**Background**
Builders of conveyor lines need a fixed barcode scanner camera that reads codes on goods passing beneath it. They want it supplied with an adjustable mount and the T-slot cross rail that carries it, so that one installer can fit and aim it.

**Goals**
- Read bars 0.5 mm wide or wider, 200 to 400 mm below the window, on belts running at 0.5 m/s.
- Adjust by 200 mm along the rail, 15° each way in tilt and 10° each way about the line of sight.
- Show the installer where it looks, within 15 mm of the middle of the view, with light that is safe for bystanders.
- Show a good read to people at the belt. Allow triggering and set-up without a computer.
- Keep its aim when 15 N pushes the scanner anywhere, in any direction.

**Constraints**
- 4,000 sets a year, at a works cost of 300 euros or less.
- Scanner within 110 × 75 × 70 mm without cables. Nothing more than 115 mm in front of the rail.
- Scanner and mount under 1 kg without the rail.
- IP67 with ports mated or capped; 0 to 45 °C.
- 24 V DC, 13 W at most at any moment.
- Ports: M12 12-pole plug for power and signals, M12 X-coded Ethernet socket, M12 5-pole socket for an outside lamp, USB type C for service.
- Rail: 40 × 20 mm profile, slot 8, 430 mm between the frame's posts, held by two M8 screws in each end.
- The rail mount also takes customers' arms on the AMPS pattern: four M4 threads on 38 × 30 mm.

We assemble and test industrial instruments and have a small machine shop. Regular suppliers cover turned parts, mouldings, sheet metal, optics, castings, extrusions, rubber, circuit boards, pressings, cables and surface finishing.

The designer's answer:

### What the belt and the installer ask

At 0.5 m/s a 0.5 ms flash smears the picture by 0.25 mm, half the narrowest bar. That is the longest flash I allow.

The 15 N push sizes the mount; I use 18 N. With the scanner turned to its stop, its farthest corner is 60 mm from the tilt axis, so that joint must hold 18 × 0.060 = 1.1 Nm. Turned to the other stop, the same corner stands 102 mm in front of the rail, which gives the rail clamp 18 × 0.102 = 1.8 Nm plus the weight.

### Choices that fix the layout

| Question | Chosen | Alternative | Why it loses |
|---|---|---|---|
| Focus from 200 to 400 mm | Lens with a liquid focus cell | Fixed 11 mm lens | Set to 267 mm and stopped to f/8, it blurs by 1.4 × 11 × (1/267 − 1/400) = 0.019 mm on the sensor. At 400 mm a bar is only 0.014 mm wide there |
| Case | Cast aluminium | Moulded plastic | 2.5 mm of plastic behind a 16 mm square pad has 0.0025/(0.2 × 0.000256) = 49 K/W. A 2.5 W processor would run 120 K above the wall |
| Case division | Housing with a floor at its front end, two covers | Deep tub with one lid | Lighting and lens mount are screwed to opposite faces of one inner floor, so both faces must be reached |
| Aiming | Two joints with curved slots | Ball joint | A ball frees all angles at once. A 20 mm ball needs 1,100/(0.15 × 10) = 730 N of clamping; two screws on a 24.2 mm radius need 150 N each |

### Holding the aim

The bracket is one bent sheet, 82 wide, 83 deep and 68.5 high. Its upright leg turns on the adapter and its level leg carries the scanner. The slots allow 18° of tilt and 15° about the line of sight, each way, and their ends are the stops.

The two upper tilt screws have 7 mm hexagon heads, because the scanner hangs 13 mm in front of the leg and no key gets in straight. A flat spanner comes from the side. The two lower screws sit on wave washers and hold the angle while the installer aims.

M4 screws at 1 Nm pull 1/(0.2 × 0.004) = 1,250 N each. The tilt joint needs 150 N from each locking screw. No pin carries the bracket, so the push and the 8 N weight add at most (18 + 8)/(2 × 0.15) = 87 N to that. The scanner's four screws, at 29 mm radius, need 18 × 54/(4 × 29 × 0.15) = 56 N each.

Strength doesn't set the 3 mm sheet. At the slots about 65 mm of width remains, so 1,830 Nmm over 98 mm³ gives 19 MPa. Stiffness speaks for it: 2 mm sheet would bend 3.4 times as far. The 50 mm between the two joints' screws bend by 1,830 × 50/(210,000 × 146) = 0.003 rad, which moves the view 1.2 mm at 400 mm while the push lasts.

The scanner turns about a point 7 mm from its middle towards the ports. Its cap and keys then reach about equally far to both sides.

Two M5 screws and roll-in T-nuts clamp the adapter. At 3 Nm each pulls 3,000 N. Of the pair's 6,000 N, tipping takes (18 + 8) × 102/17 = 156 N and slipping (18 + 8)/0.15 + 1,100/(43 × 0.15) = 344 N. Their heads lie 0.25 mm below the adapter's face, so the bracket swings over them.

### Light out, light in

Twelve white LEDs flash through four openings around the camera window. Four green LEDs behind the same openings report a good read. A clear lens array narrows the white beams. A rubber baffle joins the lens to the camera window, and a 1.2 mm wall of the front cover separates the two panes, so the LEDs don't shine into the lens.

Two 100 µF capacitors on the main board give each flash its 14 × 0.0005 = 0.007 J, and a current limiter refills them at 3 W at most. Even 20% below their rating they fall only from 24 V to √(24² − 2 × 0.007/0.00016) = 22 V.

A 1 mW class 2 laser stands beside the lens. Its beam runs parallel to the line of sight, so its spot lies 10.3 mm from the middle of the view at every distance. But 0.1 mm of play in its 6.5 mm bore can move the spot by 0.1/6.5 × 400 = 6 mm.

### Heat out, water out

The main board hangs from the rear cover, with the processor facing the metal. A 1.5 mm pad is squeezed to 1.2 mm: 0.0012/(3 × 0.000256) = 1.6 K/W, or 4 K at 2.5 W. The cover passes the heat to the bracket. I rate the scanner at 8 W. Over 0.027 m² of surface at 10 W/m²K the case then runs about 30 K above the air. At 45 °C that makes 75 °C, which burns a hand that holds the case to aim it. So a hot-surface sign, ISO 7010 W017, sits below the keys, and the instructions ask for heat-proof gloves when the case is aimed warm.

Each cover closes metal to metal, so its groove alone sets the gasket's squeeze: 1.5 to 1.2 mm, 20%. The M12 shells seal on O-rings and the USB socket on a gasket, all against the casting. The connector panel over them is trim and seals nothing. Two silicone keys in the end wall serve for trigger and set-up; each seals on a bead in its hole.

### Pieces, materials and processes

At 300 euros a set I can't mill three case parts from solid, and 4,000 a year carries the casting dies. The adapter and bracket are simple enough to make without dies of their own.

| Pieces | Material | Process | What it asks of the shape |
|---|---|---|---|
| Housing, two covers | Aluminium A380 | Die-cast, drilled, tapped where threaded, powder-coated | Draft; cored screw columns; one slide for the housing's connector end |
| Bracket | Steel S235, 3 mm | Laser-cut, one bend, powder-coated | Inside radius 3, slots clear of the bend |
| Adapter | Aluminium 6061-T6 | Milled from flat bar, anodised | Two set-ups |
| Rail | Aluminium 6063-T6 | Extruded, sawn, tapped in both ends | Even walls, round corners |
| Connector panel, USB cover | PC-ABS | Injection-moulded | Draft, no undercuts |
| Lens mount | PBT-GF30 | Injection-moulded, then tapped | Cored holes |
| Lens array, key plungers | Polycarbonate | Injection-moulded | Gate away from the optics |
| Light window | Hard-coated polycarbonate | Die-cut sheet | One thickness |
| Cover gaskets, keys | Silicone | Compression-moulded | Simple parting |
| Baffle | EPDM | Compression-moulded | Parting at its back |
| USB seal, USB gasket, window tape, label | EPDM, silicone, foam, polyester | Die-cut | Flat shapes |
| Two boards | FR4 | Etched, placed, reflowed | Parts clear of the screws |

Bought: lens, sensor, processor module, laser, camera glass, connectors, port cap, vent, thermal pad, flash capacitors, warning sign, T-nuts, screws, washers and O-rings. A ready processor module also saves developing a dense board for 4,000 sets.

### Order of assembly

1. Build the optics on the lens mount, and the main board with its pad on the rear cover.
2. Fit the vent, M12 shells, wired inserts, USB socket, panel and keys to the housing.
3. Screw in the optics, then the light board and lens array; press on the baffle.
4. Lay the rear cover beside the housing, plug in the leads, and close it.
5. Bond the windows into the front cover and close it. A shorter tongue at one end stops it going on backwards.
6. Fit cap, USB cover, blanking screws, label and warning sign.
7. Clamp the adapter to the rail, hold the bracket against it until its four screws are in, add the scanner, aim, and tighten.

### Check against the brief

| Target | Verdict |
|---|---|
| 0.5 mm bars, 200 to 400 mm, 0.5 m/s | To be tested |
| 200 mm along the rail | Met: 430 − 98 = 332 mm with the adapter wholly on the rail |
| Tilt 15°, turn 10° | Met: 18° and 15° each way |
| Mark within 15 mm, safe light | Light met: class 2. Mark missed at worst: 10.3 + 6 = 16 mm at 400 mm, until a jig holds the beam within 4.7/400 rad, rounded down to 0.6°, of the line of sight while the glue sets |
| Good-read signal, set-up without a computer | Met: green LEDs, two keys |
| 15 N without slipping | Met by calculation at all three joints, with 18 N and fresh preload. Not shown once the powder coat under the screws creeps in the heat: the clamped faces must be masked, which isn't in the model yet |
| 110 × 75 × 70 mm | Met: 97 × 66 × 60 over cap, keys and spigot |
| 115 mm in front of the rail | Met: 102 mm with the scanner turned to its stop |
| Under 1 kg | Met on an estimate of 0.8 kg; to be weighed |
| IP67; 0 to 45 °C | To be tested, after the ratings of laser, liquid lens and sensor are shown to cover the 75 °C case; any that fall short must be replaced |
| 13 W at any moment | Met by calculation: 5 W of base load and 3 W to refill the flash capacitors make 8 W, and 3 W for an outside lamp makes 11 W. Straight from the supply, about 14 W of flash on the base load would take 19 W for 0.5 ms. The refill takes 14 × 0.5/3 = 2.3 ms |
| Ports, rail | Met; the rail's end bores are tapped M8, 20 mm deep. Its 430 mm length needs a minus tolerance to enter between the posts |
| AMPS pattern | Met: four M4 threads on 38 × 30 mm in a flat face. A pivot pin for the bracket would stand 3 mm proud, and an arm would need a hole for it. Without one, the bracket's four screws, with 0.3 mm of play in slots round the same centre, hold that centre within 0.3 × 24.2/15 = 0.5 mm, but the installer must hold the bracket until they are in |
| 300 euros | Not costed: quotes for castings, optics, module and connectors must be added up before release. Cast case, die-free adapter and bracket, and bought module serve it |

Weak spots that remain:
- An outside lamp of up to 9 W would bring the set to 8 + 9 = 17 W. The main board limits its port to 3 W, so that 13 − 8 − 3 = 2 W stays free for errors in the estimated load; a stronger lamp needs its own supply.
- Beyond about 9° of tilt the bracket covers the rail screws' sockets, so the adapter is clamped before aiming.
- With the scanner turned to its stop, the spanner has only about 3 mm on one side and must come from the other.
- Beside the front cover's long-side notches the gasket bears on a land only 1.5 mm wide, and the cover can shift 0.2 mm on its screws. This stays open: thinner tongues in shallower notches must widen the land if it leaks.

design.py (build123d, millimetres) builds the pieces and their assembly, and ends with product, the parts list, where each made piece names the folder of its shop programs. Its other words: bodies: what moves as one, the first standing still; joins: how the copies of a body hold; joints: a tree, each at 0 in the pose drawn; holds_by: the pair that keeps a setting, or hand, or load; stops: copies that meet at the end of a range; cables: drawn only; order: each copy with the way it comes from, and how far; show: about six seconds of the product at work; stands: false if it is held, hung or bolted down; mounted: what a wall, door or bench holds; comes_out: pulls right out; carries: the load of its use; yearly: how many are made in a year; spec: the ratings, loads, sizes and flows of such a product. Part 1 of 2:

FILE: design.py
"""Fixed-mount barcode scanner, hung on a swivel bracket from a T-slot rail."""
from functools import cache
from math import hypot, radians, tan

from build123d import *


def four(x, y, centre=0):
    """The corners of a rectangle whose centre lies on the x axis."""
    return [(centre + i * x, j * y) for i in (-1, 1) for j in (-1, 1)]


# Metric threads: pitch and tap drill
PITCH = {2: 0.4, 2.5: 0.45, 3: 0.5, 4: 0.7, 12: 1}
TAP_DRILL = {2: 1.6, 2.5: 2.05, 3: 2.5, 4: 3.3, 12: 11}
CLEARANCE = {2: 2.4, 2.5: 2.9, 3: 3.4, 4: 4.5, 5: 5.5}

# Scanner. Its pieces share one origin, the middle of the front face; it looks along -z, the ports face -x.
LENGTH, WIDTH, HEIGHT, CORNER = 78, 66, 57, 7.5
FRONT_SEAM, REAR_SEAM = 10, 49
WALL, DRAFT, CORE_DRAFT = 2.5, 0.8, 1.6
COVER_SCREWS = four(33.5, 26.5)
COUNTERBORE, SCREW_SEAT = 6.4, 3
SCREW_WELL_D, SCREW_WELL = 3.6, 10
# In each side a tongue of the housing enters a notch of the front cover. The far pair is shorter, so that the cover goes on one way only
TONGUES = [(0, WIDTH / 2, 30), (90, LENGTH / 2, 20), (180, WIDTH / 2, 30), (270, LENGTH / 2, 30)]
TONGUE_H, TONGUE_T, TONGUE_ANGLE, NOTCH_H, NOTCH_D, NOTCH_PLAY = 1.2, 1, 55, 3, 1.8, 0.5

# The gasket line passes inside the cover screws
SEAL_HALF, SEAL_ROUND_SCREW, SEAL_CORNER = (36.4, 30.4), 3.8, 2.8
GROOVE_W, GROOVE_D, GROOVE_DRAFT, GASKET_W, GASKET_H = 1.9, 1.2, 5, 1.2, 1.5
NUBS, NUB_D, NUB_H = four(8, SEAL_HALF[1]) + four(24, SEAL_HALF[1]) + four(SEAL_HALF[0], 14), 2.1, 0.8  # they hold the gasket in its groove

# Housing
FLOOR_TOP = FRONT_SEAM + WALL
ROOM_INSET = 0.7
LENS_X = -4
OPTICS_OPENING, LEAD_OPENING, LEAD_X = 21, (8, 13), 16
LIGHT_SCREWS, MOUNT_SCREWS = four(22, 17.5), [(LENS_X, -15), (LENS_X, 15)]
BOSS_D, BOSS_TOP, BOSS_DRAFT = 5.6, 19, 2
SIDE_HOLES, SIDE_THREAD = [(-28, 16), (31, 26)], 4  # the first opens into the case for the leak test, the second is blind
LABEL, LABEL_CORNER, LABEL_T = [(15, 17), (24, 23), (24, 41.5), (17, 43.5)], 3, 0.2
WARNING = [(-25.2, 13), (-0.2, 13), (-12.7, 34.7)]  # hot-surface sign below the keys, clear of the vent
KEYS, KEY_Z, KEY_HOLE, KEY_GRIP, KEY_BEAD = (-7, 7), 41.7, 10, 3.6, 0.25
PLUNGER_D, PLUNGER_L, PLUNGER_TOP = 3.5, 6.2, 2
VENT_Z, VENT_HOLE, VENT_D, VENT_T = 26, 3, 8, 0.3  # lets the case breathe and the beeper sound

# Connector end
PANEL_X, PANEL_T, PANEL_PLAY, PLINTH_RIM, PLINTH_DEPTH = -41, 2, 0.25, 1.6, 10
PANEL_HALF, PANEL_LOW, PANEL_HIGH, PANEL_SHOULDER = 30.6, 12.5, 45.5, (20, 43.5)
SEAT_X = PANEL_X + PANEL_T
PORT_Y, PORT_Z, LAMP_Z, USB_Z = 18, 27, 33, 18.5
ETHERNET, LAMP, POWER = (-PORT_Y, PORT_Z), (0, LAMP_Z), (PORT_Y, PORT_Z)
PORTS = [ETHERNET, LAMP, POWER]
PAD_H, PAD_D, SLEEVE_D, SLEEVE_H = 2, 17.4, 16.2, 7
PAD_X = PANEL_X - PAD_H
M12, SHELL_D, SOCKET_L, PLUG_L = 12, 13.6, 11.5, 15  # IEC 61076-2 M12 x 1 coupling
TAIL_D, TAIL_L, INSERT_R, INSERT_STOP = 12, 4.5, 4.6, (5.2, 1)  # M12 x 1 panel thread
TAIL_X = SEAT_X + TAIL_L + INSERT_STOP[1]
RING_GROOVE, CAP_GAP, SHELL_FLATS, COLLAR_D, COLLAR_H = 0.78, 0.8, 13, 15.6, 1.2
SHELL_TAIL = [(TAIL_D / 2, RING_GROOVE), (7.3, RING_GROOVE), (7.3, 0), (COLLAR_D / 2, 0), (COLLAR_D / 2, COLLAR_H), (SHELL_D / 2, COLLAR_H)]
INSERT_TAIL = [(0, -TAIL_L - INSERT_STOP[1]), (INSERT_STOP[0], -TAIL_L - INSERT_STOP[1]), (INSERT_STOP[0], -TAIL_L), (INSERT_R, -TAIL_L)]
CARRIER_R, SOCKET_FLOOR, PLUG_COLLAR, PLUG_TURNS, CODING_R = 4.1, 3, 6, 8, 0.7
PINS, PIN_D = [*PolarLocations(2.85, 9), *PolarLocations(1.1, 3)], 0.6
USB_NOSE, USB_MOUTH, USB_TAIL, USB_L = (19.5, 5), (8.4, 2.6), (10, 4.6), 10  # USB type C receptacle
USB_SCREWS, USB_LOCK = [(-7.5, USB_Z), (7.5, USB_Z)], 4.2  # USB type C dual screw lock, M2 at 15
USB_FLANGE, USB_FLANGE_T, USB_EAR_D, USB_EARS = (16.6, 11.2), 2, 6, [(-12.3, -1.5), (12.3, -1.5)]
USB_FIXINGS = [(y, USB_Z + z) for y, z in USB_EARS]
USB_SEAT_X = SEAT_X + USB_FLANGE_T
USB_WINDOW, USB_GASKET, USB_GASKET_W, USB_SQUEEZE = (11, 5.6), (14.6, 9.2), 1.6, 0.2
USB_THREAD, USB_RIB_X, USB_RIB, USB_RIB_TOP = 4.7, -33, (7, 4.4), 20
USB_COVER, USB_COVER_T, USB_SEAL, USB_SEAL_T = (23, 7.5), 3, (10.4, 5), 1
USB_RELIEF = 0.5  # the panel is sunk under the cover, which seats on the socket's nose alone

# Front cover
FRONT_L, FRONT_W = 77, 65
FACE_HALF, FACE_CORNER, BEVEL_H, FACET_ANGLE = (34.5, 30.3), (18.5, 16.5), 5.5, 24
FACE_T, PANE_T, PANE_PLAY, OPENING_TAPER = 2, 1.5, 0.25, 45
TAPE_T = 0.5  # elastic bond under the light window, 2 wide at the least
CAMERA_OPENING, OPENING_CORNER, CAMERA_PANE, DIVIDER = 23.5, 2.8, 25, 1.2
LONG_OPENING = [(16.5, 15.3), (23.8, 22.5), (16.3, 29)]
SHORT_OPENING = [(20.3, 13), (27, 20), (32.5, 14.5)]
LIGHT_PANE, FRONT_ROOM = (32.9, 29, 33.6), (34.2, 29.7, 37.5)
PANE_TOP = FACE_T + PANE_T

# Lighting and optics
LEDS = four(4.5, 22) + four(13.5, 22) + four(26.3, 6.5)
GOOD_LEDS = [(LEDS[-1][0], 0), (0, -LEDS[0][1]), (-LEDS[-1][0], 0), (0, LEDS[0][1])]
LIGHT_BOARD, LIGHT_T, LIGHT_Z, LIGHT_HOLE = (31.8, 28.4, 35.5), 1, 8.4, 26
ARRAY_T, ARRAY_GAP, DOME_D, DOME_H = 1.5, 1.4, 5, 1.4
PANE_POSTS, PANE_POST_D = four(9, 27.2) + four(30.6, 10), 1.8  # they back the light window
ARRAY_Z = LIGHT_Z - ARRAY_GAP - ARRAY_T
BAFFLE_STEPS, BAFFLE_SQUEEZE, BAFFLE_GRIP = [(22, 6), (19.6, 8.5)], 0.3, 0.4
NOSE_D, NOSE_Z, CELL_D = 10, 8, 13
LASER_AT, LASER_D, LASER_Z = (-11, 7.5), 4, 4.5
S_MOUNT, S_PITCH = 12, 0.5  # S-mount, M12 x 0.5
FLANGE_T, SENSOR_Z, SENSOR_SIZE, SENSOR_T = 2.5, 31, 25, 1.6
SENSOR_SCREWS = [(LENS_X - 10, 0), (LENS_X + 10, 0)]  # S-mount holder, holes 20 apart

# Rear cover and main board
REAR_BEVEL, REAR_ROOM = (3.5, 3), (34.3, 28.3, 36.5)
PIVOT_X, PIVOT_D, PIVOT_H, HANG_HALF = -7, 8, 2.5, 20.5
HANG_SCREWS, HANG_THREAD = four(HANG_HALF, HANG_HALF, PIVOT_X), 7.5
MAIN_BOARD, MAIN_T, MAIN_Z = (33.8, 28.5, 36.3), 1.6, 42.4
MAIN_TOP = MAIN_Z + MAIN_T
MAIN_SCREWS, MAIN_THREAD = [(-17, -23.5), (-17, 23.5), (27, -16), (27, 16)], 7.5
HEADERS = {"power": (-28.5, 9.5), "ethernet": (-29.3, -9.6), "usb": (-21.5, 10), "lamp": (-2.5, -23), "laser": (14, -24), "light": (22, 0)}
SENSOR_PLUG, HEADER_H = (-0.5, 8), 4.2
MODULE_X, MODULE_SIZE, MODULE_H = 6, 30, 3
HEAT_PAD, HEAT_PAD_T, HEAT_GAP = 16, 1.5, 1.2
CAPACITORS, CAPACITOR_D, CAPACITOR_H = [(-23, 0), (-15, 0)], 6.3, 7.7  # they feed the flash

# Bracket. Its origin is the middle of the outer corner of the bend.
BRACKET_W, BRACKET_REACH, BRACKET_H, SHEET, BEND_R, BRACKET_CORNER = 82, 83, 68.5, 3, 3, 6
SWIVEL_DROP, PAN_REACH, SWIVEL_SET = 37, 49, 1.5
SWING, PAN_SWING = 18, 15  # each way, to the ends of the slots
SLOT_W, PIVOT_HOLE = 4.6, 8.6
AMPS = four(19, 15)  # AMPS pattern, 38 x 30
GUIDE_SCREWS, LOCK_SCREWS = AMPS[::2], AMPS[1::2]  # the upper two have hexagon heads, which a flat spanner reaches from the side
SWIVEL_R, PAN_R = hypot(*AMPS[-1]), hypot(HANG_HALF, HANG_HALF)
AMPS_ANGLE = Vector(AMPS[-1]).get_angle(Vector(1, 0))
SWIVEL_SLOTS = [(180 + AMPS_ANGLE - SWING, 360 - AMPS_ANGLE + SWING), *((a - SWING, a + SWING) for a in (AMPS_ANGLE, 180 - AMPS_ANGLE))]
PAN_SLOTS = [(170, 225 + PAN_SWING), (315 - PAN_SWING, 370), *((a - PAN_SWING, a + PAN_SWING) for a in (45, 135))]

# Adapter and rail. The round lobe is one piece with the plate, and the rail is cut to length
ADAPTER_L, ADAPTER_W, ADAPTER_T, ADAPTER_CORNER, LOBE_D, LOBE_BLEND, EDGE_BREAK = 98, 46, 11, 5, 62, 9, 0.5
RAIL_SCREWS, RAIL_COUNTERBORE = [(-43, 0), (43, 0)], (10, 3)  # the adapter is clamped first, and the scanner aimed on it
RAIL_W, RAIL_T, RAIL_ENDS, RAIL_CORNER = 40, 20, (-150, 280), 3
RAIL_SLOT, RAIL_LIP, RAIL_CHAMBER, RAIL_DEPTH = 8, 4.5, 20, 12.25  # T-slot profile 40 x 20, slot 8
RAIL_WALL, RAIL_BORE, RAIL_BORES = 2.2, 6.8, [(13.5, -14.4), (13.5, 14.4)]  # core bores for M8 end fasteners
RAIL_THREAD_D, RAIL_THREAD = 8, 20  # tapped from both ends
NUT_L, NUT_W, NUT_T, NUT_NECK = 16, 13.5, 5.5, (7.7, 1)
WASHER_T, WAVE_T = 0.8, 0.5


def octagon(size, grow=0, corner=4):
    """size: half length, half width, and how far out the cut corners lie."""
    a, b, n = (v + grow for v in size)
    with BuildSketch() as outline:
        Rectangle(2 * a, 2 * b)
        Rectangle(2 * n, 2 * n, rotation=45, mode=Mode.INTERSECT)
        fillet(outline.vertices(), corner + grow)
    return outline.sketch


def seal_line(grow):
    with BuildSketch() as outline:
        Rectangle(2 * (SEAL_HALF[0] + grow), 2 * (SEAL_HALF[1] + grow))
        r = SEAL_ROUND_SCREW - grow
        with Locations(*four(*(v + CORNER for v in COVER_SCREWS[-1]))):
            RectangleRounded(2 * (CORNER + r), 2 * (CORNER + r), r, mode=Mode.SUBTRACT)
        fillet(outline.vertices().group_by(lambda v: abs(v.X))[-1] + outline.vertices().group_by(lambda v: abs(v.Y))[-1], SEAL_CORNER + grow)
    return outline.sketch


def seal_band(width):
    with BuildSketch() as band:
        add(seal_line(width / 2))
        add(seal_line(-width / 2), mode=Mode.SUBTRACT)
    return band.sketch


def panel_outline(grow=0):
    with BuildSketch() as outline:
        half = [(PANEL_HALF, PANEL_LOW), (PANEL_HALF, PANEL_SHOULDER[1]), (PANEL_SHOULDER[0], PANEL_HIGH)]
        Polygon(*half, *[(-y, z) for y, z in reversed(half)], align=None)
        fillet(outline.vertices(), 2.5)
        if grow:
            offset(amount=grow)
    return outline.sketch


def usb_flange(grow=0):
    with BuildSketch() as outline:
        SlotOverall(*(v + 2 * grow for v in USB_FLANGE))
        with Locations((0, USB_EARS[1][1])):
            SlotCenterToCenter(2 * USB_EARS[1][0], USB_EAR_D + 2 * grow)
    return outline.sketch


def front_openings(grow=0):
    with BuildSketch() as openings:
        for angle in (0, 180):
            Polygon(*LONG_OPENING, *[(-x, y) for x, y in reversed(LONG_OPENING)], rotation=angle, align=None)
            Polygon(*[(x, -y) for x, y in SHORT_OPENING], *reversed(SHORT_OPENING), rotation=angle, align=None)
        with Locations((LENS_X, 0)):
            Rectangle(CAMERA_OPENING, CAMERA_OPENING)
        if grow:
            offset(amount=grow, kind=Kind.INTERSECTION)
        fillet(openings.vertices(), OPENING_CORNER + grow)
    return openings.sketch


def side_wedges(outside, thickness, height, play=0):
    """A wedge under the front seam in each side; outside: how far its face lies within the housing's outline."""
    with BuildPart() as wedges:
        for angle, half, length in TONGUES:
            with BuildSketch(Rot(Z=angle) * Plane((0, outside - half, FRONT_SEAM), x_dir=(1, 0, 0), z_dir=(0, 1, 0)).location):
                Trapezoid(length + 2 * play, height, TONGUE_ANGLE, align=(Align.CENTER, Align.MIN))
            extrude(amount=thickness)
    return wedges.part


def turned(*profile):
    """A body of revolution about z, from (radius, z) corners."""
    with BuildPart() as part:
        with BuildSketch(Plane.XZ):
            Polygon(*profile, align=None)
        revolve(axis=Axis.Z)
    return part.part


def drill_depth(size, thread):
    return thread + 3 * PITCH[size]


def blind_thread(size, thread):
    """What drill and tap take out of a blind hole that runs along -z."""
    r, depth = TAP_DRILL[size] / 2, drill_depth(size, thread)
    return turned((0, 0), (0, -depth - r / tan(radians(59))), (r, -depth), (r, -thread), (size / 2, -thread), (size / 2, 0))


def level(z):
    return Plane.XY.offset(z)


def across(x):
    return Plane.YZ.offset(x)


def side_wall(half, z, draft=DRAFT):
    """How far the housing's drafted wall stands out at height z."""
    return half - (REAR_SEAM - z) * tan(radians(draft))


@cache
def housing_room():
    with BuildPart() as room:
        with BuildSketch(level(REAR_SEAM)):
            add(seal_line(-ROOM_INSET))
        extrude(amount=FLOOR_TOP - REAR_SEAM, taper=CORE_DRAFT)
        fillet(room.edges().group_by(Axis.Z)[0], 0.8)
    return room.part


@cache
def housing_casting():
    with BuildPart() as housing:
        with BuildSketch(level(REAR_SEAM)):
            RectangleRounded(LENGTH, WIDTH, CORNER)
        extrude(amount=FRONT_SEAM - REAR_SEAM, taper=DRAFT)
        # Plinth for the connector panel
        with BuildSketch(across(PANEL_X)):
            add(panel_outline(PLINTH_RIM))
        extrude(amount=PLINTH_DEPTH, taper=-1)
        with BuildSketch(across(PANEL_X)):
            add(panel_outline(PANEL_PLAY))
        extrude(amount=PANEL_T, taper=2, mode=Mode.SUBTRACT)
        add(housing_room(), mode=Mode.SUBTRACT)
        add(side_wedges(-side_wall(0, FRONT_SEAM), TONGUE_T, TONGUE_H))
        # Seat and window for the USB socket, and ribs that keep the holes of its screws blind
        with BuildSketch(level(USB_RIB_TOP)):
            with Locations(*[(USB_RIB_X, y) for y, _ in USB_FIXINGS]):
                SlotOverall(*USB_RIB)
        extrude(amount=FLOOR_TOP - USB_RIB_TOP, taper=-BOSS_DRAFT)
        with BuildSketch(across(SEAT_X)):
            with Locations((0, USB_Z)):
                add(usb_flange(0.2))
        extrude(amount=USB_FLANGE_T, mode=Mode.SUBTRACT)
        with BuildSketch(across(USB_SEAT_X)):
            with Locations((0, USB_Z)):
                SlotOverall(*USB_WINDOW)
        extrude(amount=3, taper=2, mode=Mode.SUBTRACT)
        # Wells for the cover screws, which core the corner columns out from both ends
        half, lead = (REAR_SEAM - FRONT_SEAM) / 2, TAP_DRILL[3] / 2
        well = [(lead - 0.15, 0), (lead, half - SCREW_WELL), (SCREW_WELL_D / 2, half - SCREW_WELL), (SCREW_WELL_D / 2 + 0.25, half), (0, half)]
        with Locations(*[(x, y, FRONT_SEAM + half) for x, y in COVER_SCREWS]):
            add(turned(*[(r, -z) for r, z in well[:0:-1]], *well), mode=Mode.SUBTRACT)
        # Floor: bosses, pads for the light board, gasket groove, openings
        with BuildSketch(level(BOSS_TOP)):
            with Locations(*LIGHT_SCREWS, *MOUNT_SCREWS):
                Circle(BOSS_D / 2)
        extrude(amount=FLOOR_TOP - BOSS_TOP, taper=-BOSS_DRAFT)
        with BuildSketch(level(FRONT_SEAM)):
            with Locations(*LIGHT_SCREWS):
                Circle(BOSS_D / 2)
        extrude(amount=LIGHT_Z + LIGHT_T - FRONT_SEAM)
        with BuildSketch(level(FRONT_SEAM)):
            add(seal_band(GROOVE_W))
        extrude(amount=GROOVE_D, taper=GROOVE_DRAFT, mode=Mode.SUBTRACT)
        with BuildSketch(level(FRONT_SEAM)):
            with Locations((LENS_X, 0)):
                RectangleRounded(OPTICS_OPENING, OPTICS_OPENING, 2)
            with Locations((LEAD_X, 0)):
                RectangleRounded(*LEAD_OPENING, 2)
        extrude(amount=WALL, taper=-3, mode=Mode.SUBTRACT)
    return housing.part


def make_housing():
    with BuildPart() as housing:
        add(housing_casting())
        with Locations(*[(x, y, REAR_SEAM) for x, y in COVER_SCREWS]):
            Hole(3 / 2)
        with BuildSketch(level(BOSS_TOP)):
            with Locations(*LIGHT_SCREWS, *MOUNT_SCREWS):
                Circle(2.5 / 2)
        extrude(amount=LIGHT_Z - BOSS_TOP, mode=Mode.SUBTRACT)
        with BuildSketch(across(SEAT_X)):
            with Locations(*PORTS):
                Circle(TAIL_D / 2)
        extrude(amount=12, mode=Mode.SUBTRACT)
        with Locations(*[Plane((USB_SEAT_X, y, z), z_dir=(-1, 0, 0)) for y, z in USB_FIXINGS]):
            add(blind_thread(2, USB_THREAD), mode=Mode.SUBTRACT)
        with BuildSketch(across(LENGTH / 2)):
            with Locations(*[(y, KEY_Z) for y in KEYS]):
                Circle(KEY_HOLE / 2)
            with Locations((0, VENT_Z)):
                Circle(VENT_HOLE / 2)
        extrude(amount=-5, mode=Mode.SUBTRACT)
        with Locations(*[Plane((x, -WIDTH / 2, z), z_dir=(0, -1, 0)) for x, z in SIDE_HOLES]):
            add(blind_thread(2.5, SIDE_THREAD), mode=Mode.SUBTRACT)
    return housing.part

@cache
def front_casting():
    with BuildPart() as cover:
        with BuildSketch(level(FRONT_SEAM)):
            RectangleRounded(FRONT_L, FRONT_W, CORNER - 0.5)
        extrude(amount=-FRONT_SEAM, taper=1.5)
        # Bevelled sides, and a sloping facet at each corner
        with BuildSketch():
            RectangleRounded(2 * FACE_HALF[0], 2 * FACE_HALF[1], 5)
        with BuildSketch(level(2 * BEVEL_H)):
            RectangleRounded(2 * (FRONT_L - FACE_HALF[0]), 2 * (FRONT_W - FACE_HALF[1]), 11)
        loft(mode=Mode.INTERSECT)
        for i, j in four(1, 1):
            a, b = Vector(i * FACE_CORNER[0], j * FACE_HALF[1]), Vector(i * FACE_HALF[0], j * FACE_CORNER[1])
            outward = (a - b).cross(Vector(0, 0, i * j)).normalized()
            split(bisect_by=Plane(a, z_dir=Vector(0, 0, 1) - outward * tan(radians(FACET_ANGLE))))
        add(side_wedges(0, NOTCH_D, NOTCH_H, NOTCH_PLAY), mode=Mode.SUBTRACT)
        # Room for the lighting, and the seats of the two panes
        with BuildSketch(level(FRONT_SEAM)):
            add(octagon(FRONT_ROOM))
        extrude(amount=PANE_TOP + 1 - FRONT_SEAM, taper=2.5, mode=Mode.SUBTRACT)
        with BuildSketch(level(FACE_T)):
            add(octagon(LIGHT_PANE, PANE_PLAY))
        extrude(amount=PANE_T + 1, taper=-3, mode=Mode.SUBTRACT)
        with BuildSketch(level(FACE_T)):
            with Locations((LENS_X, 0)):
                RectangleRounded(*[CAMERA_PANE + 2 * (PANE_PLAY + DIVIDER)] * 2, 2 + DIVIDER)
                RectangleRounded(*[CAMERA_PANE + 2 * PANE_PLAY] * 2, 2, mode=Mode.SUBTRACT)
        extrude(amount=PANE_T, taper=3)
        # Five openings
        with BuildSketch():
            add(front_openings())
        extrude(amount=FACE_T, taper=OPENING_TAPER, mode=Mode.SUBTRACT)
        with BuildSketch(level(FRONT_SEAM - SCREW_SEAT)):
            with Locations(*COVER_SCREWS):
                Circle(COUNTERBORE / 2)
        extrude(amount=-6, taper=-3, mode=Mode.SUBTRACT)
    return cover.part


def make_front_cover():
    with BuildPart() as cover:
        add(front_casting())
        with Locations(*[(x, y, FRONT_SEAM) for x, y in COVER_SCREWS]):
            Hole(CLEARANCE[3] / 2)
    return cover.part

@cache
def rear_casting():
    ceiling, pedestal = HEIGHT - WALL, MAIN_TOP + MODULE_H + HEAT_GAP
    with BuildPart() as cover:
        with BuildSketch(level(REAR_SEAM)):
            RectangleRounded(LENGTH, WIDTH, CORNER)
        extrude(amount=HEIGHT - REAR_SEAM - REAR_BEVEL[1], taper=2)
        extrude(cover.faces().sort_by(Axis.Z)[-1], amount=REAR_BEVEL[1], taper=Vector(REAR_BEVEL).get_angle(Vector(0, 1)))
        with BuildSketch(level(REAR_SEAM + SCREW_SEAT)):
            with Locations(*COVER_SCREWS):
                Circle(COUNTERBORE / 2)
        extrude(amount=HEIGHT - REAR_SEAM, taper=-3, mode=Mode.SUBTRACT)
        # Room, gasket groove, bosses and the hollow pedestal over the processor
        with BuildSketch(level(REAR_SEAM)):
            add(octagon(REAR_ROOM))
        extrude(amount=ceiling - REAR_SEAM, taper=5, mode=Mode.SUBTRACT)
        with BuildSketch(level(HEIGHT - drill_depth(4, HANG_THREAD) - 2.2)):
            with Locations(*HANG_SCREWS):
                Circle(3.3)
        extrude(amount=drill_depth(4, HANG_THREAD), taper=-BOSS_DRAFT)
        with BuildSketch(level(MAIN_TOP)):
            with Locations(*MAIN_SCREWS):
                Circle(BOSS_D / 2)
        extrude(amount=ceiling - MAIN_TOP, taper=-BOSS_DRAFT)
        with BuildSketch(level(pedestal)):
            with Locations((MODULE_X, 0)):
                RectangleRounded(HEAT_PAD + 1, HEAT_PAD + 1, 3)
        extrude(amount=ceiling - pedestal, taper=-4)
        fillet([e for e in cover.edges() if abs(e.bounding_box().min.Z - ceiling) + abs(e.bounding_box().max.Z - ceiling) < 0.01], 0.6)
        with BuildSketch(level(pedestal + WALL)):
            with Locations((MODULE_X, 0)):
                RectangleRounded(HEAT_PAD - 4, HEAT_PAD - 4, 1.5)
        extrude(amount=HEIGHT - pedestal, taper=-4, mode=Mode.SUBTRACT)
        fillet(cover.edges(Select.LAST).group_by(Axis.Z)[0], 0.8)
        with BuildSketch(level(REAR_SEAM)):
            add(seal_band(GROOVE_W))
        extrude(amount=GROOVE_D, taper=GROOVE_DRAFT, mode=Mode.SUBTRACT)
        # Spigot on which the scanner turns
        with Locations((PIVOT_X, 0, HEIGHT)):
            add(turned((0, 0), (PIVOT_D / 2, 0), (PIVOT_D / 2 - 0.1, PIVOT_H - 0.5), (PIVOT_D / 2 - 0.6, PIVOT_H), (0, PIVOT_H)))
    return cover.part


def make_rear_cover():
    with BuildPart() as cover:
        add(rear_casting())
        with Locations(*[(x, y, HEIGHT) for x, y in COVER_SCREWS]):
            Hole(CLEARANCE[3] / 2)
        with Locations(*[(x, y, HEIGHT) for x, y in HANG_SCREWS]):
            add(blind_thread(4, HANG_THREAD), mode=Mode.SUBTRACT)
        with Locations(*[Plane((x, y, MAIN_TOP), z_dir=(0, 0, -1)) for x, y in MAIN_SCREWS]):
            add(blind_thread(2.5, MAIN_THREAD), mode=Mode.SUBTRACT)
    return cover.part


def make_gasket():
    with BuildPart() as gasket:
        with BuildSketch():
            add(seal_band(GASKET_W))
        extrude(amount=GASKET_H)
        with Locations(*[(x, y, GASKET_H / 2) for x, y in NUBS]):
            Cylinder(NUB_D / 2, NUB_H)
    return gasket.part


def make_panel():
    with BuildPart() as panel:
        with BuildSketch(across(SEAT_X)):
            add(panel_outline())
        extrude(amount=-PANEL_T)
        with BuildSketch(across(PANEL_X)):
            with Locations((0, PORT_Z)):
                SlotCenterToCenter(2 * PORT_Y, PAD_D)
            with Locations(LAMP):
                Circle(PAD_D / 2)
            with Locations((0, USB_Z)):
                SlotOverall(*USB_COVER)
        extrude(amount=-PAD_H)
        with BuildSketch(across(PAD_X)):
            with Locations(ETHERNET, LAMP):
                Circle(SLEEVE_D / 2)
        extrude(amount=-SLEEVE_H, taper=1)
        with BuildSketch(across(PAD_X - SLEEVE_H)):
            with Locations(*PORTS):
                Circle(SHELL_D / 2 + PANEL_PLAY)
        extrude(amount=SEAT_X - PAD_X + SLEEVE_H, taper=-0.7, mode=Mode.SUBTRACT)
        with BuildSketch(across(SEAT_X)):
            with Locations(*PORTS):
                Circle(COLLAR_D / 2 + 0.2)
        extrude(amount=-COLLAR_H - 0.1, taper=2, mode=Mode.SUBTRACT)
        with BuildSketch(across(PAD_X)):
            with Locations((0, USB_Z)):
                SlotOverall(*(v + 0.4 for v in USB_NOSE))
        extrude(amount=SEAT_X - PAD_X, taper=-0.5, mode=Mode.SUBTRACT)
        with BuildSketch(across(PAD_X)):
            with Locations((0, USB_Z)):
                SlotOverall(*(v + 2 * USB_RELIEF for v in USB_COVER))
        extrude(amount=USB_RELIEF, taper=3, mode=Mode.SUBTRACT)
    return panel.part


def make_usb_cover():
    """Its underside is z = 0."""
    with BuildPart() as cover:
        with BuildSketch():
            SlotOverall(*USB_COVER)
        extrude(amount=USB_COVER_T, taper=2)
        fillet(cover.edges().group_by(Axis.Z)[-1], 0.5)
        with BuildSketch(level(USB_COVER_T)):
            RectangleRounded(9, 3, 0.8)
        extrude(amount=-1.1, mode=Mode.SUBTRACT)
        with BuildSketch():
            SlotOverall(USB_SEAL[0] + 0.4, USB_SEAL[1] + 0.4)
        extrude(amount=USB_SEAL_T - USB_SQUEEZE, mode=Mode.SUBTRACT)
        with Locations(*[(y, 0, USB_COVER_T) for y, _ in USB_SCREWS]):
            CounterBoreHole(CLEARANCE[2] / 2, 2.2, USB_COVER_T / 2)
    return cover.part


def make_usb_seal():
    with BuildPart() as seal:
        with BuildSketch():
            SlotOverall(*USB_SEAL)
        extrude(amount=USB_SEAL_T)
    return seal.part


def make_usb_gasket():
    with BuildPart() as gasket:
        with BuildSketch():
            SlotOverall(*USB_GASKET)
            SlotOverall(*(v - 2 * USB_GASKET_W for v in USB_GASKET), mode=Mode.SUBTRACT)
        extrude(amount=USB_SEAL_T)
    return gasket.part


def make_key():
    """A sleeve with a sealing bead in the wall and a barb behind it, a thin web, and a button 2 above the rim that grips the plunger; the housing's wall is z = 0."""
    stem, socket, end = KEY_HOLE / 2 + 0.15, PLUNGER_D / 2 - 0.1, -KEY_GRIP - 0.8
    barb, bore, rim, button = stem + 0.5, stem - 1.05, stem + 1.05, socket + 1.05
    bead = [(stem + rise, along - KEY_GRIP / 2) for rise, along in ((0, -0.6), (KEY_BEAD, -0.15), (KEY_BEAD, 0.15), (0, 0.6))]
    with BuildPart() as key:
        with BuildSketch(Plane.XZ):
            Polygon((0, PLUNGER_TOP + 1), (0, PLUNGER_TOP), (socket, PLUNGER_TOP), (socket, -1.5), (button, -1.5), (button, 1.1), (bore, 0.3),
                    (bore, end), (stem - 0.4, end), (barb, -KEY_GRIP - 0.3), (barb, -KEY_GRIP), (stem, -KEY_GRIP), *bead, (stem, 0),
                    (rim, 0), (rim, 0.6), (rim - 0.4, 1), (bore, 1), (button, 1.8), (button, PLUNGER_TOP + 0.6), (button - 0.4, PLUNGER_TOP + 1), align=None)
        revolve(axis=Axis.Z)
    return key.part


def make_plunger():
    with BuildPart() as plunger:
        Cylinder(PLUNGER_D / 2, PLUNGER_L, align=(Align.CENTER, Align.CENTER, Align.MAX))
        chamfer(plunger.edges().filter_by(GeomType.CIRCLE), 0.3)
    return plunger.part


def make_label():
    with BuildPart() as label:
        with BuildSketch() as outline:
            Polygon(*LABEL, *[(-x, z) for x, z in reversed(LABEL)], align=None)
            fillet(outline.vertices(), LABEL_CORNER)
        extrude(amount=LABEL_T)
    return label.part


def light_pane():
    with BuildSketch() as pane:
        add(octagon(LIGHT_PANE))
        with Locations((LENS_X, 0)):
            RectangleRounded(*[CAMERA_PANE + 4 * PANE_PLAY + 2 * DIVIDER] * 2, 2 + DIVIDER, mode=Mode.SUBTRACT)
    return pane.sketch


def make_light_window():
    with BuildPart() as window:
        with BuildSketch():
            add(light_pane())
        extrude(amount=PANE_T - TAPE_T)
    return window.part


def make_window_tape():
    with BuildPart() as tape:
        with BuildSketch():
            add(light_pane())
            add(front_openings(-FACE_T * tan(radians(OPENING_TAPER))), mode=Mode.SUBTRACT)
        extrude(amount=TAPE_T)
    return tape.part


def make_camera_window():
    with BuildPart() as window:
        with BuildSketch():
            RectangleRounded(CAMERA_PANE, CAMERA_PANE, 2)
        extrude(amount=PANE_T)
    return window.part


def make_baffle():
    front = PANE_TOP - BAFFLE_SQUEEZE
    with BuildPart() as baffle:
        with BuildSketch(level(front)):
            with Locations((LENS_X, 0)):
                RectangleRounded(CAMERA_PANE, CAMERA_PANE, 2)
        extrude(amount=FRONT_SEAM - front)
        for size, top in BAFFLE_STEPS:
            with BuildSketch(level(front)):
                with Locations((LENS_X, 0)):
                    RectangleRounded(size, size, 1.5)
            extrude(amount=top - front, mode=Mode.SUBTRACT)
        with Locations((LENS_X, 0, FRONT_SEAM)):
            Hole((NOSE_D - BAFFLE_GRIP) / 2)
        with Locations((*LASER_AT, FRONT_SEAM)):
            Hole(LASER_D / 2)
    return baffle.part


def light_outline():
    with BuildSketch() as outline:
        add(octagon(LIGHT_BOARD))
        with Locations((LENS_X, 0)):
            RectangleRounded(LIGHT_HOLE, LIGHT_HOLE, 2, mode=Mode.SUBTRACT)
    return outline.sketch


def make_light_board():
    with BuildPart() as board:
        with BuildSketch():
            add(light_outline())
            with Locations(*LIGHT_SCREWS):
                Circle(2.7 / 2, mode=Mode.SUBTRACT)
        extrude(amount=LIGHT_T)
    return board.part


def make_lens_array():
    dome_r = (DOME_D**2 / 4 + DOME_H**2) / (2 * DOME_H)
    with BuildPart() as dome:
        Sphere(dome_r, align=(Align.CENTER, Align.CENTER, Align.MIN))
        split(bisect_by=level(DOME_H), keep=Keep.BOTTOM)
    with BuildPart() as array:
        with BuildSketch(level(ARRAY_Z)):
            add(light_outline())
        extrude(amount=ARRAY_T)
        with Locations(*[(x, y, ARRAY_Z - DOME_H) for x, y in LEDS]):
            add(dome.part)
        with BuildSketch(level(ARRAY_Z)):
            with Locations(*PANE_POSTS):
                Circle(PANE_POST_D / 2)
        extrude(amount=PANE_TOP - ARRAY_Z, taper=3)
        with BuildSketch(level(LIGHT_Z)):
            with Locations(*LIGHT_SCREWS):
                Circle(BOSS_D / 2)
        extrude(amount=-ARRAY_GAP)
        with Locations(*[(x, y, LIGHT_Z) for x, y in LIGHT_SCREWS]):
            Hole(CLEARANCE[2.5] / 2)
    return array.part


def make_main_board():
    with BuildPart() as board:
        with BuildSketch():
            add(octagon(MAIN_BOARD))
            with Locations(*MAIN_SCREWS):
                Circle(2.7 / 2, mode=Mode.SUBTRACT)
        extrude(amount=MAIN_T)
    return board.part


def make_heat_pad():
    with BuildPart() as pad:
        with BuildSketch():
            RectangleRounded(HEAT_PAD, HEAT_PAD, 2.5)
        extrude(amount=HEAT_PAD_T)
    return pad.part


@cache
def lens_mount_moulding():
    top = BOSS_TOP + FLANGE_T
    with BuildPart() as mount:
        with BuildSketch(level(BOSS_TOP)):
            with Locations((LENS_X, 0)):
                RectangleRounded(26, 37, 5)
        extrude(amount=FLANGE_T, taper=1)
        with BuildSketch(level(top)):
            with Locations((LENS_X, 0)):
                Circle(7.8)
                Rectangle(20, 4)
            with Locations(*SENSOR_SCREWS):
                Circle(2.45)
        extrude(amount=SENSOR_Z - top, taper=1)
        with BuildSketch(level(BOSS_TOP)):
            with Locations(LASER_AT):
                Circle(LASER_D / 2 + 1.3)
        extrude(amount=-4, taper=1)
        with BuildSketch(level(SENSOR_Z)):
            with Locations(*SENSOR_SCREWS):
                Circle(0.9)
        extrude(amount=-6, taper=0.5, mode=Mode.SUBTRACT)
        with BuildSketch(level(BOSS_TOP)):
            with Locations((LENS_X, 0)):
                Circle(S_MOUNT / 2 - 0.35)
        extrude(amount=SENSOR_Z - BOSS_TOP, taper=0.7, mode=Mode.SUBTRACT)
        with Locations((*LASER_AT, top)):
            Hole(LASER_D / 2 + 0.05)
        with Locations(*[(x, y, top) for x, y in MOUNT_SCREWS]):
            Hole(CLEARANCE[2.5] / 2)
    return mount.part


def make_lens_mount():
    with BuildPart() as mount:
        add(lens_mount_moulding())
        with Locations((LENS_X, 0, SENSOR_Z)):
            Hole(S_MOUNT / 2)
    return mount.part


def curved_slots(radius, arcs):
    with BuildSketch() as slots:
        for start, end in arcs:
            with BuildLine(mode=Mode.PRIVATE) as path:
                CenterArc((0, 0), radius, start, end - start)
            SlotArc(path.wire(), SLOT_W)
    return slots.sketch


def make_bracket():
    with BuildPart() as bracket:
        with BuildSketch(Plane.YZ) as section:
            Polygon((0, 0), (-BRACKET_REACH, 0), (-BRACKET_REACH, -SHEET), (-SHEET, -SHEET), (-SHEET, -BRACKET_H), (0, -BRACKET_H), align=None)
            fillet(section.vertices().sort_by_distance((-SHEET, -SHEET, 0))[0], BEND_R)
            fillet(section.vertices().sort_by_distance((0, 0, 0))[0], BEND_R + SHEET)
        extrude(amount=BRACKET_W / 2, both=True)
        fillet(bracket.edges().filter_by(Axis.Z).group_by(Axis.Y)[0] + bracket.edges().filter_by(Axis.Y).group_by(Axis.Z)[0], BRACKET_CORNER)
        with BuildSketch():
            with Locations((0, -PAN_REACH)):
                add(curved_slots(PAN_R, PAN_SLOTS))
                Circle(PIVOT_HOLE / 2)
        extrude(amount=-SHEET, mode=Mode.SUBTRACT)
        with BuildSketch(Plane.XZ):
            with Locations((0, -SWIVEL_DROP)):
                add(curved_slots(SWIVEL_R, SWIVEL_SLOTS))
        extrude(amount=SHEET, mode=Mode.SUBTRACT)
    return bracket.part


def adapter_outline():
    with BuildSketch() as outline:
        RectangleRounded(ADAPTER_L, ADAPTER_W, ADAPTER_CORNER)
        Circle(LOBE_D / 2)
        fillet([v for v in outline.vertices() if abs(abs(v.Y) - ADAPTER_W / 2) < 0.01 and abs(v.X) < LOBE_D / 2], LOBE_BLEND)
    return outline.sketch


def make_adapter():
    """The face that carries the bracket is z = 0."""
    with BuildPart() as adapter:
        with BuildSketch():
            add(adapter_outline())
        extrude(amount=-ADAPTER_T)
        chamfer(adapter.edges().group_by(Axis.Z)[-1], EDGE_BREAK)
        with Locations(*RAIL_SCREWS):
            CounterBoreHole(CLEARANCE[5] / 2, RAIL_COUNTERBORE[0] / 2, RAIL_COUNTERBORE[1])
        with Locations(*AMPS):
            Hole(4 / 2)
    return adapter.part


def rail_section():
    """The slotted face lies on the first axis."""
    with BuildSketch() as section:
        RectangleRounded(RAIL_T, RAIL_W, RAIL_CORNER, align=(Align.MIN, Align.CENTER))
        half = [(0, RAIL_SLOT / 2), (RAIL_LIP, RAIL_SLOT / 2), (RAIL_LIP, RAIL_CHAMBER / 2), (RAIL_LIP + 2.5, RAIL_CHAMBER / 2), (RAIL_DEPTH, 4.75)]
        Polygon(*[(u, -v) for u, v in half], *reversed(half), align=None, mode=Mode.SUBTRACT)
        fillet([v for v in section.vertices() if abs(v.Y) <= RAIL_CHAMBER / 2], 0.8)
        # Hollows round the slot, and the core bores
        half = [(RAIL_DEPTH + RAIL_WALL, 5.7), (11.8, 8.4), (RAIL_T - RAIL_WALL, 9.4)]
        Polygon(*half[::-1], *[(u, -v) for u, v in half], align=None, mode=Mode.SUBTRACT)
        fillet(section.vertices(Select.LAST), 0.8)
        hollow = (RAIL_W - RAIL_CHAMBER) / 2 - 2 * RAIL_WALL
        with Locations(*[(RAIL_WALL + hollow / 2, way * (RAIL_W + RAIL_CHAMBER) / 4) for way in (-1, 1)]):
            RectangleRounded(hollow, hollow, 1, mode=Mode.SUBTRACT)
        with Locations(*RAIL_BORES):
            Circle(RAIL_BORE / 2, mode=Mode.SUBTRACT)
    return section.sketch


def make_rail():
    with BuildPart() as rail:
        with BuildSketch(across(RAIL_ENDS[0])):
            add(rail_section())
        extrude(amount=RAIL_ENDS[1] - RAIL_ENDS[0])
        for end, inward in zip(RAIL_ENDS, (1, -1)):
            with BuildSketch(across(end)):
                with Locations(*RAIL_BORES):
                    Circle(RAIL_THREAD_D / 2)
            extrude(amount=inward * RAIL_THREAD, mode=Mode.SUBTRACT)
    return rail.part


# Bought units


def connector_shell(*mouth):
    """Two-piece M12 connectors stand on z = 0, mouth up. The shell is screwed in bare: panel thread, O-ring groove and spanner flats."""
    with BuildPart() as shell:
        add(turned((INSERT_R, -TAIL_L), (TAIL_D / 2, -TAIL_L), *SHELL_TAIL, *mouth))
        with BuildSketch(level(PLUG_COLLAR)):
            with GridLocations(0, SHELL_FLATS + 2, 1, 2):
                Rectangle(SHELL_D, 2)
        extrude(amount=-4, mode=Mode.SUBTRACT)
    return shell.part


def make_socket_shell():
    return connector_shell((SHELL_D / 2, SOCKET_L), (M12 / 2, SOCKET_L), (M12 / 2, SOCKET_FLOOR), (INSERT_R, SOCKET_FLOOR))

def make_socket_insert(x_coded):
    """A wired insert latches into its shell from inside the case, its coding set as wanted; latch and seal are left undrawn"""
    top = SOCKET_L - 0.5
    with BuildPart() as insert:
        add(turned(*INSERT_TAIL, (INSERT_R, SOCKET_FLOOR), (CARRIER_R, SOCKET_FLOOR), (CARRIER_R, top), (0, top)))
        with BuildSketch(level(top)):
            if x_coded:
                for angle in (45, -45):
                    Rectangle(2 * CARRIER_R + 1, 1, rotation=angle)
                with PolarLocations(2.9, 4):
                    with Locations((0, -0.85), (0, 0.85)):
                        Circle(0.5)
            else:
                Circle(0.6)
                with PolarLocations(2.5, 4, 45):
                    Circle(0.6)
                with Locations((0, CARRIER_R)):
                    Circle(CODING_R)
        extrude(amount=-6, mode=Mode.SUBTRACT)
    return insert.part


def make_plug_shell():
    coupling = [corner for k in range(PLUG_TURNS) for corner in ((M12 / 2, PLUG_COLLAR + k + 0.5), (M12 / 2 - 0.5, PLUG_COLLAR + k + 1))]  # turns as rings
    return connector_shell((SHELL_D / 2, PLUG_COLLAR - 0.5), (M12 / 2, PLUG_COLLAR), *coupling,
                           (M12 / 2, PLUG_L - 0.5), (5.4, PLUG_L), (INSERT_R, PLUG_L))


def make_plug_insert():
    with BuildPart() as insert:
        add(turned(*INSERT_TAIL, (INSERT_R, PLUG_L - 0.3), (4.2, PLUG_L - 0.3), (4.2, 5.5), (0, 5.5)))
        with BuildSketch(level(PLUG_L - 1)):
            with Locations((0, INSERT_R - CODING_R)):
                Circle(CODING_R - 0.2)
        extrude(amount=-PLUG_L)
        with Locations(*PINS):
            Hole(PIN_D / 2)
    return insert.part


def make_plug_pin():
    return turned((0, -TAIL_L), (PIN_D / 2, -TAIL_L), (PIN_D / 2, PLUG_L - 2.3), (0.1, PLUG_L - 2), (0, PLUG_L - 2))


def make_cap():
    """Its flange bears on the O-ring at z = 0, and its skirt keeps the ring in. Its nose stops on the socket's floor"""
    nose = SOCKET_FLOOR - SOCKET_L - CAP_GAP
    with BuildPart() as cap:
        add(turned((0, 0), (4.4, 0), (4.4, nose), (5.3, nose), (5.3, -6), (M12 / 2, -6), (M12 / 2, 0), (7.25, 0), (7.25, -1), (7.9, -1), (7.9, 1),
                   (7.1, 1), (7.1, 3), (6.3, 3.6), (0, 4)))
        with BuildSketch(level(1)):
            with PolarLocations(7.2, 30):
                Circle(0.4)
        extrude(amount=3, mode=Mode.SUBTRACT)
        with BuildSketch(level(2.6)):
            Rectangle(10, 1.1, rotation=30)
        extrude(amount=2, mode=Mode.SUBTRACT)
    return cap.part

def make_usb_socket():
    """Its face is z = 0. The nose holds the mouth and the lock threads; the flange is screwed to the housing on a gasket."""
    flange, seat = PAD_X - SEAT_X, PAD_X - USB_SEAT_X
    with BuildPart() as socket:
        with BuildSketch(level(flange)):
            add(usb_flange())
        extrude(amount=-USB_FLANGE_T)
        with BuildSketch(level(seat)):
            SlotOverall(*(v + 0.4 for v in USB_GASKET))
        extrude(amount=USB_SEAL_T - USB_SQUEEZE, mode=Mode.SUBTRACT)
        with Locations(*[(*ear, flange) for ear in USB_EARS]):
            CounterSinkHole(CLEARANCE[2] / 2, 4.5 / 2, counter_sink_angle=90)
        with BuildSketch():
            SlotOverall(*USB_NOSE)
        extrude(amount=flange)
        with BuildSketch():
            SlotOverall(*USB_TAIL)
        extrude(amount=-USB_L)
        with BuildSketch():
            SlotOverall(*USB_MOUTH)
            Rectangle(6.7, 0.7, mode=Mode.SUBTRACT)
        extrude(amount=-6.2, mode=Mode.SUBTRACT)
        with Locations(*[(y, 0) for y, _ in USB_SCREWS]):
            Hole(2 / 2, USB_LOCK)
    return socket.part


def make_lens():
    return turned((0, NOSE_Z + 0.6), (2.2, NOSE_Z + 1), (2.6, NOSE_Z + 0.3), (NOSE_D / 2 - 0.5, NOSE_Z), (NOSE_D / 2, NOSE_Z + 0.5), (NOSE_D / 2, 11),
                  (CELL_D / 2, 11), (CELL_D / 2, 17), (S_MOUNT / 2, 17), (S_MOUNT / 2, 26), (0, 26))


def make_laser():
    top = BOSS_TOP + FLANGE_T
    return turned((0, LASER_Z + 1), (1.2, LASER_Z + 1), (1.2, LASER_Z), (LASER_D / 2, LASER_Z), (LASER_D / 2, top), (0, top))


def make_sensor():
    with BuildPart() as sensor:
        with BuildSketch(level(SENSOR_Z)):
            with Locations((LENS_X, 0)):
                RectangleRounded(SENSOR_SIZE + 1, SENSOR_SIZE, 2)
            with Locations(*SENSOR_SCREWS):
                Circle(1.2, mode=Mode.SUBTRACT)
        extrude(amount=SENSOR_T)
        with Locations((LENS_X, 0, SENSOR_Z)):
            Box(7, 6, 1.2, align=(Align.CENTER, Align.CENTER, Align.MAX))
        with Locations((LENS_X, 8, SENSOR_Z + SENSOR_T)):
            Box(14, 5, 2, align=(Align.CENTER, Align.CENTER, Align.MIN))
    return sensor.part


def make_module():
    with BuildPart() as module:
        with BuildSketch():
            Rectangle(MODULE_SIZE, MODULE_SIZE)
        extrude(amount=1)
        with BuildSketch(level(1)):
            RectangleRounded(MODULE_SIZE - 3, MODULE_SIZE - 3, 1)
        extrude(amount=MODULE_H - 1)
    return module.part


def make_vent():
    return turned((0, 0), (VENT_D / 2, 0), (VENT_D / 2, VENT_T), (0, VENT_T))


def make_capacitor():
    return turned((0, 0), (CAPACITOR_D / 2, 0), (CAPACITOR_D / 2, CAPACITOR_H), (0, CAPACITOR_H))


def make_warning():
    with BuildPart() as warning:
        with BuildSketch() as outline:
            Polygon(*WARNING, align=None)
            fillet(outline.vertices(), 1.5)
        extrude(amount=LABEL_T)
    return warning.part


def make_t_nut():
    """Its shoulders bear on z = 0; its round back lets it roll into the slot from the rail's face."""
    with BuildPart() as nut:
        with BuildSketch(Plane.YZ):
            half = [(NUT_W / 2, -0.5), (NUT_W / 2, 0), (NUT_NECK[0] / 2, 0), (NUT_NECK[0] / 2, NUT_NECK[1])]
            with BuildLine():
                Polyline(*half, *[(-y, z) for y, z in reversed(half)])
                ThreePointArc((-NUT_W / 2, -0.5), (0, -NUT_T), half[0])
            make_face()
        extrude(amount=NUT_L / 2, both=True)
        Hole(5 / 2)
    return nut.part


@cache
def make_screw(d, length, head_d, head_h):
    with BuildPart() as screw:
        with BuildSketch(Plane.XZ):
            with BuildLine():
                Polyline((0.2 * head_d, head_h), (0, head_h), (0, -length), (0.38 * d, -length), (d / 2, 0.12 * d - length), (d / 2, 0), (head_d / 2, 0), (head_d / 2, 0.15 * head_h))
                RadiusArc((head_d / 2, 0.15 * head_h), (0.2 * head_d, head_h), -0.6 * head_d)
            make_face()
        revolve(axis=Axis.Z)
        with BuildSketch(level(head_h)):
            RegularPolygon(0.3 * d, 6, major_radius=False)
        extrude(amount=-0.6 * head_h, mode=Mode.SUBTRACT)
    return screw.part


def make_hexagon_screw():
    with BuildPart() as screw:
        with BuildSketch():
            RegularPolygon(7 / 2, 6, major_radius=False)
        extrude(amount=2.8)
        add(turned((0, 2.8), (0, 0), (4.1, 0), (4.1, 2.4), (3.4, 2.8)), mode=Mode.INTERSECT)
        add(turned((0, 0), (0, -12), (1.55, -12), (2, -11.5), (2, 0)))
    return screw.part


def make_countersunk_screw():
    with BuildPart() as screw:
        add(turned((0, 0), (0, -6), (0.8, -6), (1, -5.8), (1, -1.25), (2.25, 0)))
        with BuildSketch():
            RegularPolygon(0.65, 6, major_radius=False)
        extrude(amount=-0.8, mode=Mode.SUBTRACT)
    return screw.part


def make_set_screw():
    with BuildPart() as screw:
        add(turned((0, 0), (0, -3), (0.95, -3), (1.25, -2.7), (1.25, 0)))
        with BuildSketch():
            RegularPolygon(0.65, 6, major_radius=False)
        extrude(amount=-1.2, mode=Mode.SUBTRACT)
    return screw.part


def make_washer(thickness):
    return turned((2.15, 0), (4.5, 0), (4.5, thickness), (2.15, thickness))


def make_o_ring(bore):
    with BuildPart() as ring:
        Torus(bore / 2 + 0.5, 0.5)
    return ring.part


# Where the parts of the product stand
SWIVEL = Vector(0, 0, 32.5)
ADAPTER = Pos(SWIVEL) * Rot(X=90)
TILT = Rot(Y=SWIVEL_SET)
BRACKET = Pos(SWIVEL) * TILT * Pos(0, 0, SWIVEL_DROP)
SCANNER = BRACKET * Pos(-PIVOT_X, -PAN_REACH, -SHEET - HEIGHT)
FLIP = Rot(X=180)


def on_end(x, y, z):
    """A place on the connector end, with z pointing out of it."""
    return SCANNER * Plane((x, y, z), x_dir=(0, -1, 0), z_dir=(-1, 0, 0)).location


if __name__ == "__main__":
    gasket, socket_shell, key, t_nut, washer = make_gasket(), make_socket_shell(), make_key(), make_t_nut(), make_washer(WASHER_T)
    port_ring, set_screw, pin = make_o_ring(TAIL_D), make_set_screw(), make_plug_pin()
    m2, m25, m3, m4, m5 = make_screw(2, 5, 4, 1.6), make_screw(2.5, 8, 4.7, 1.4), make_screw(3, 20, 5.7, 1.65), make_screw(4, 10, 7.6, 2.2), make_screw(5, 16, 9.5, 2.75)
    tapping, hexagon, countersunk = make_screw(2.2, 6.5, 4.2, 1.8), make_hexagon_screw(), make_countersunk_screw()
    wave_washer, plunger, key_x = make_washer(WAVE_T), make_plunger(), side_wall(LENGTH / 2, KEY_Z)
    capacitor = make_capacitor()
    assembly = Compound(children=[
        Pos(0, ADAPTER_T, SWIVEL.Z) * make_rail(),  # Rail-1
        *[ADAPTER * Pos(x, y, -ADAPTER_T - RAIL_LIP) * t_nut for x, y in RAIL_SCREWS],  # T-nut
        ADAPTER * make_adapter(),  # Adapter-1
        *[ADAPTER * Pos(x, y, -RAIL_COUNTERBORE[1]) * m5 for x, y in RAIL_SCREWS],  # Rail screw
        BRACKET * make_bracket(),  # Bracket-1
        *[SCANNER * Pos(x, y, HEIGHT + SHEET) * washer for x, y in HANG_SCREWS],  # Washer
        *[ADAPTER * Pos(x, y, SHEET) * washer for x, y in LOCK_SCREWS + GUIDE_SCREWS],  # Washer
        *[ADAPTER * Pos(x, y, SHEET + WASHER_T) * hexagon for x, y in LOCK_SCREWS],  # Swivel screw
        *[ADAPTER * Pos(x, y, SHEET + WASHER_T) * wave_washer for x, y in GUIDE_SCREWS],  # Wave washer
        *[ADAPTER * Pos(x, y, SHEET + WASHER_T + WAVE_T) * m4 for x, y in GUIDE_SCREWS],  # Guide screw
        *[SCANNER * Pos(x, y, HEIGHT + SHEET + WASHER_T) * m4 for x, y in HANG_SCREWS],  # Scanner screw
        SCANNER * make_housing(),  # Housing-1
        SCANNER * make_front_cover(),  # Front cover-1
        SCANNER * make_rear_cover(),  # Rear cover-1
        *[SCANNER * Pos(0, 0, seam + GROOVE_D - GASKET_H) * gasket for seam in (FRONT_SEAM, REAR_SEAM)],  # Cover gasket
        *[SCANNER * Pos(x, y, FRONT_SEAM - SCREW_SEAT) * FLIP * m3 for x, y in COVER_SCREWS],  # Cover screw
        *[SCANNER * Pos(x, y, REAR_SEAM + SCREW_SEAT) * m3 for x, y in COVER_SCREWS],  # Cover screw
        SCANNER * Pos(0, 0, FACE_T) * make_window_tape(),  # Window tape-1
        SCANNER * Pos(0, 0, FACE_T + TAPE_T) * make_light_window(),  # Light window-1
        SCANNER * Pos(LENS_X, 0, FACE_T) * make_camera_window(),  # Camera window-1
        SCANNER * make_baffle(),  # Baffle-1
        SCANNER * make_lens_array(),  # Lens array-1
        SCANNER * Pos(0, 0, LIGHT_Z + LIGHT_T) * FLIP * make_light_board(),  # Light board-1
        *[SCANNER * Pos(x, y, ARRAY_Z) * FLIP * m25 for x, y in LIGHT_SCREWS],  # Board screw
        *[SCANNER * Pos(x, y, BOSS_TOP + FLANGE_T) * m25 for x, y in MOUNT_SCREWS],  # Board screw
        *[SCANNER * Pos(x, y, MAIN_Z) * FLIP * m25 for x, y in MAIN_SCREWS],  # Board screw
        SCANNER * make_lens_mount(),  # Lens mount-1
        SCANNER * Pos(LENS_X, 0) * make_lens(),  # Lens-1
        SCANNER * Pos(*LASER_AT) * make_laser(),  # Laser aimer-1
        SCANNER * make_sensor(),  # Image sensor-1
        *[SCANNER * Pos(x, y, SENSOR_Z + SENSOR_T) * tapping for x, y in SENSOR_SCREWS],  # Sensor screw
        SCANNER * Pos(0, 0, MAIN_Z) * make_main_board(),  # Main board-1
        SCANNER * Pos(MODULE_X, 0, MAIN_TOP) * make_module(),  # Processor module-1
        SCANNER * Pos(MODULE_X, 0, MAIN_TOP + MODULE_H) * make_heat_pad(),  # Thermal pad-1
        *[SCANNER * Pos(x, y, MAIN_TOP) * capacitor for x, y in CAPACITORS],  # Flash capacitor
        SCANNER * make_panel(),  # Connector panel-1
        *[on_end(SEAT_X - RING_GROOVE / 2, *port) * port_ring for port in PORTS],  # Port O-ring
        on_end(SEAT_X, *ETHERNET) * socket_shell,  # Ethernet socket-1
        on_end(SEAT_X, *ETHERNET) * make_socket_insert(True),  # Ethernet insert-1
        on_end(SEAT_X, *LAMP) * socket_shell,  # Lamp socket-1
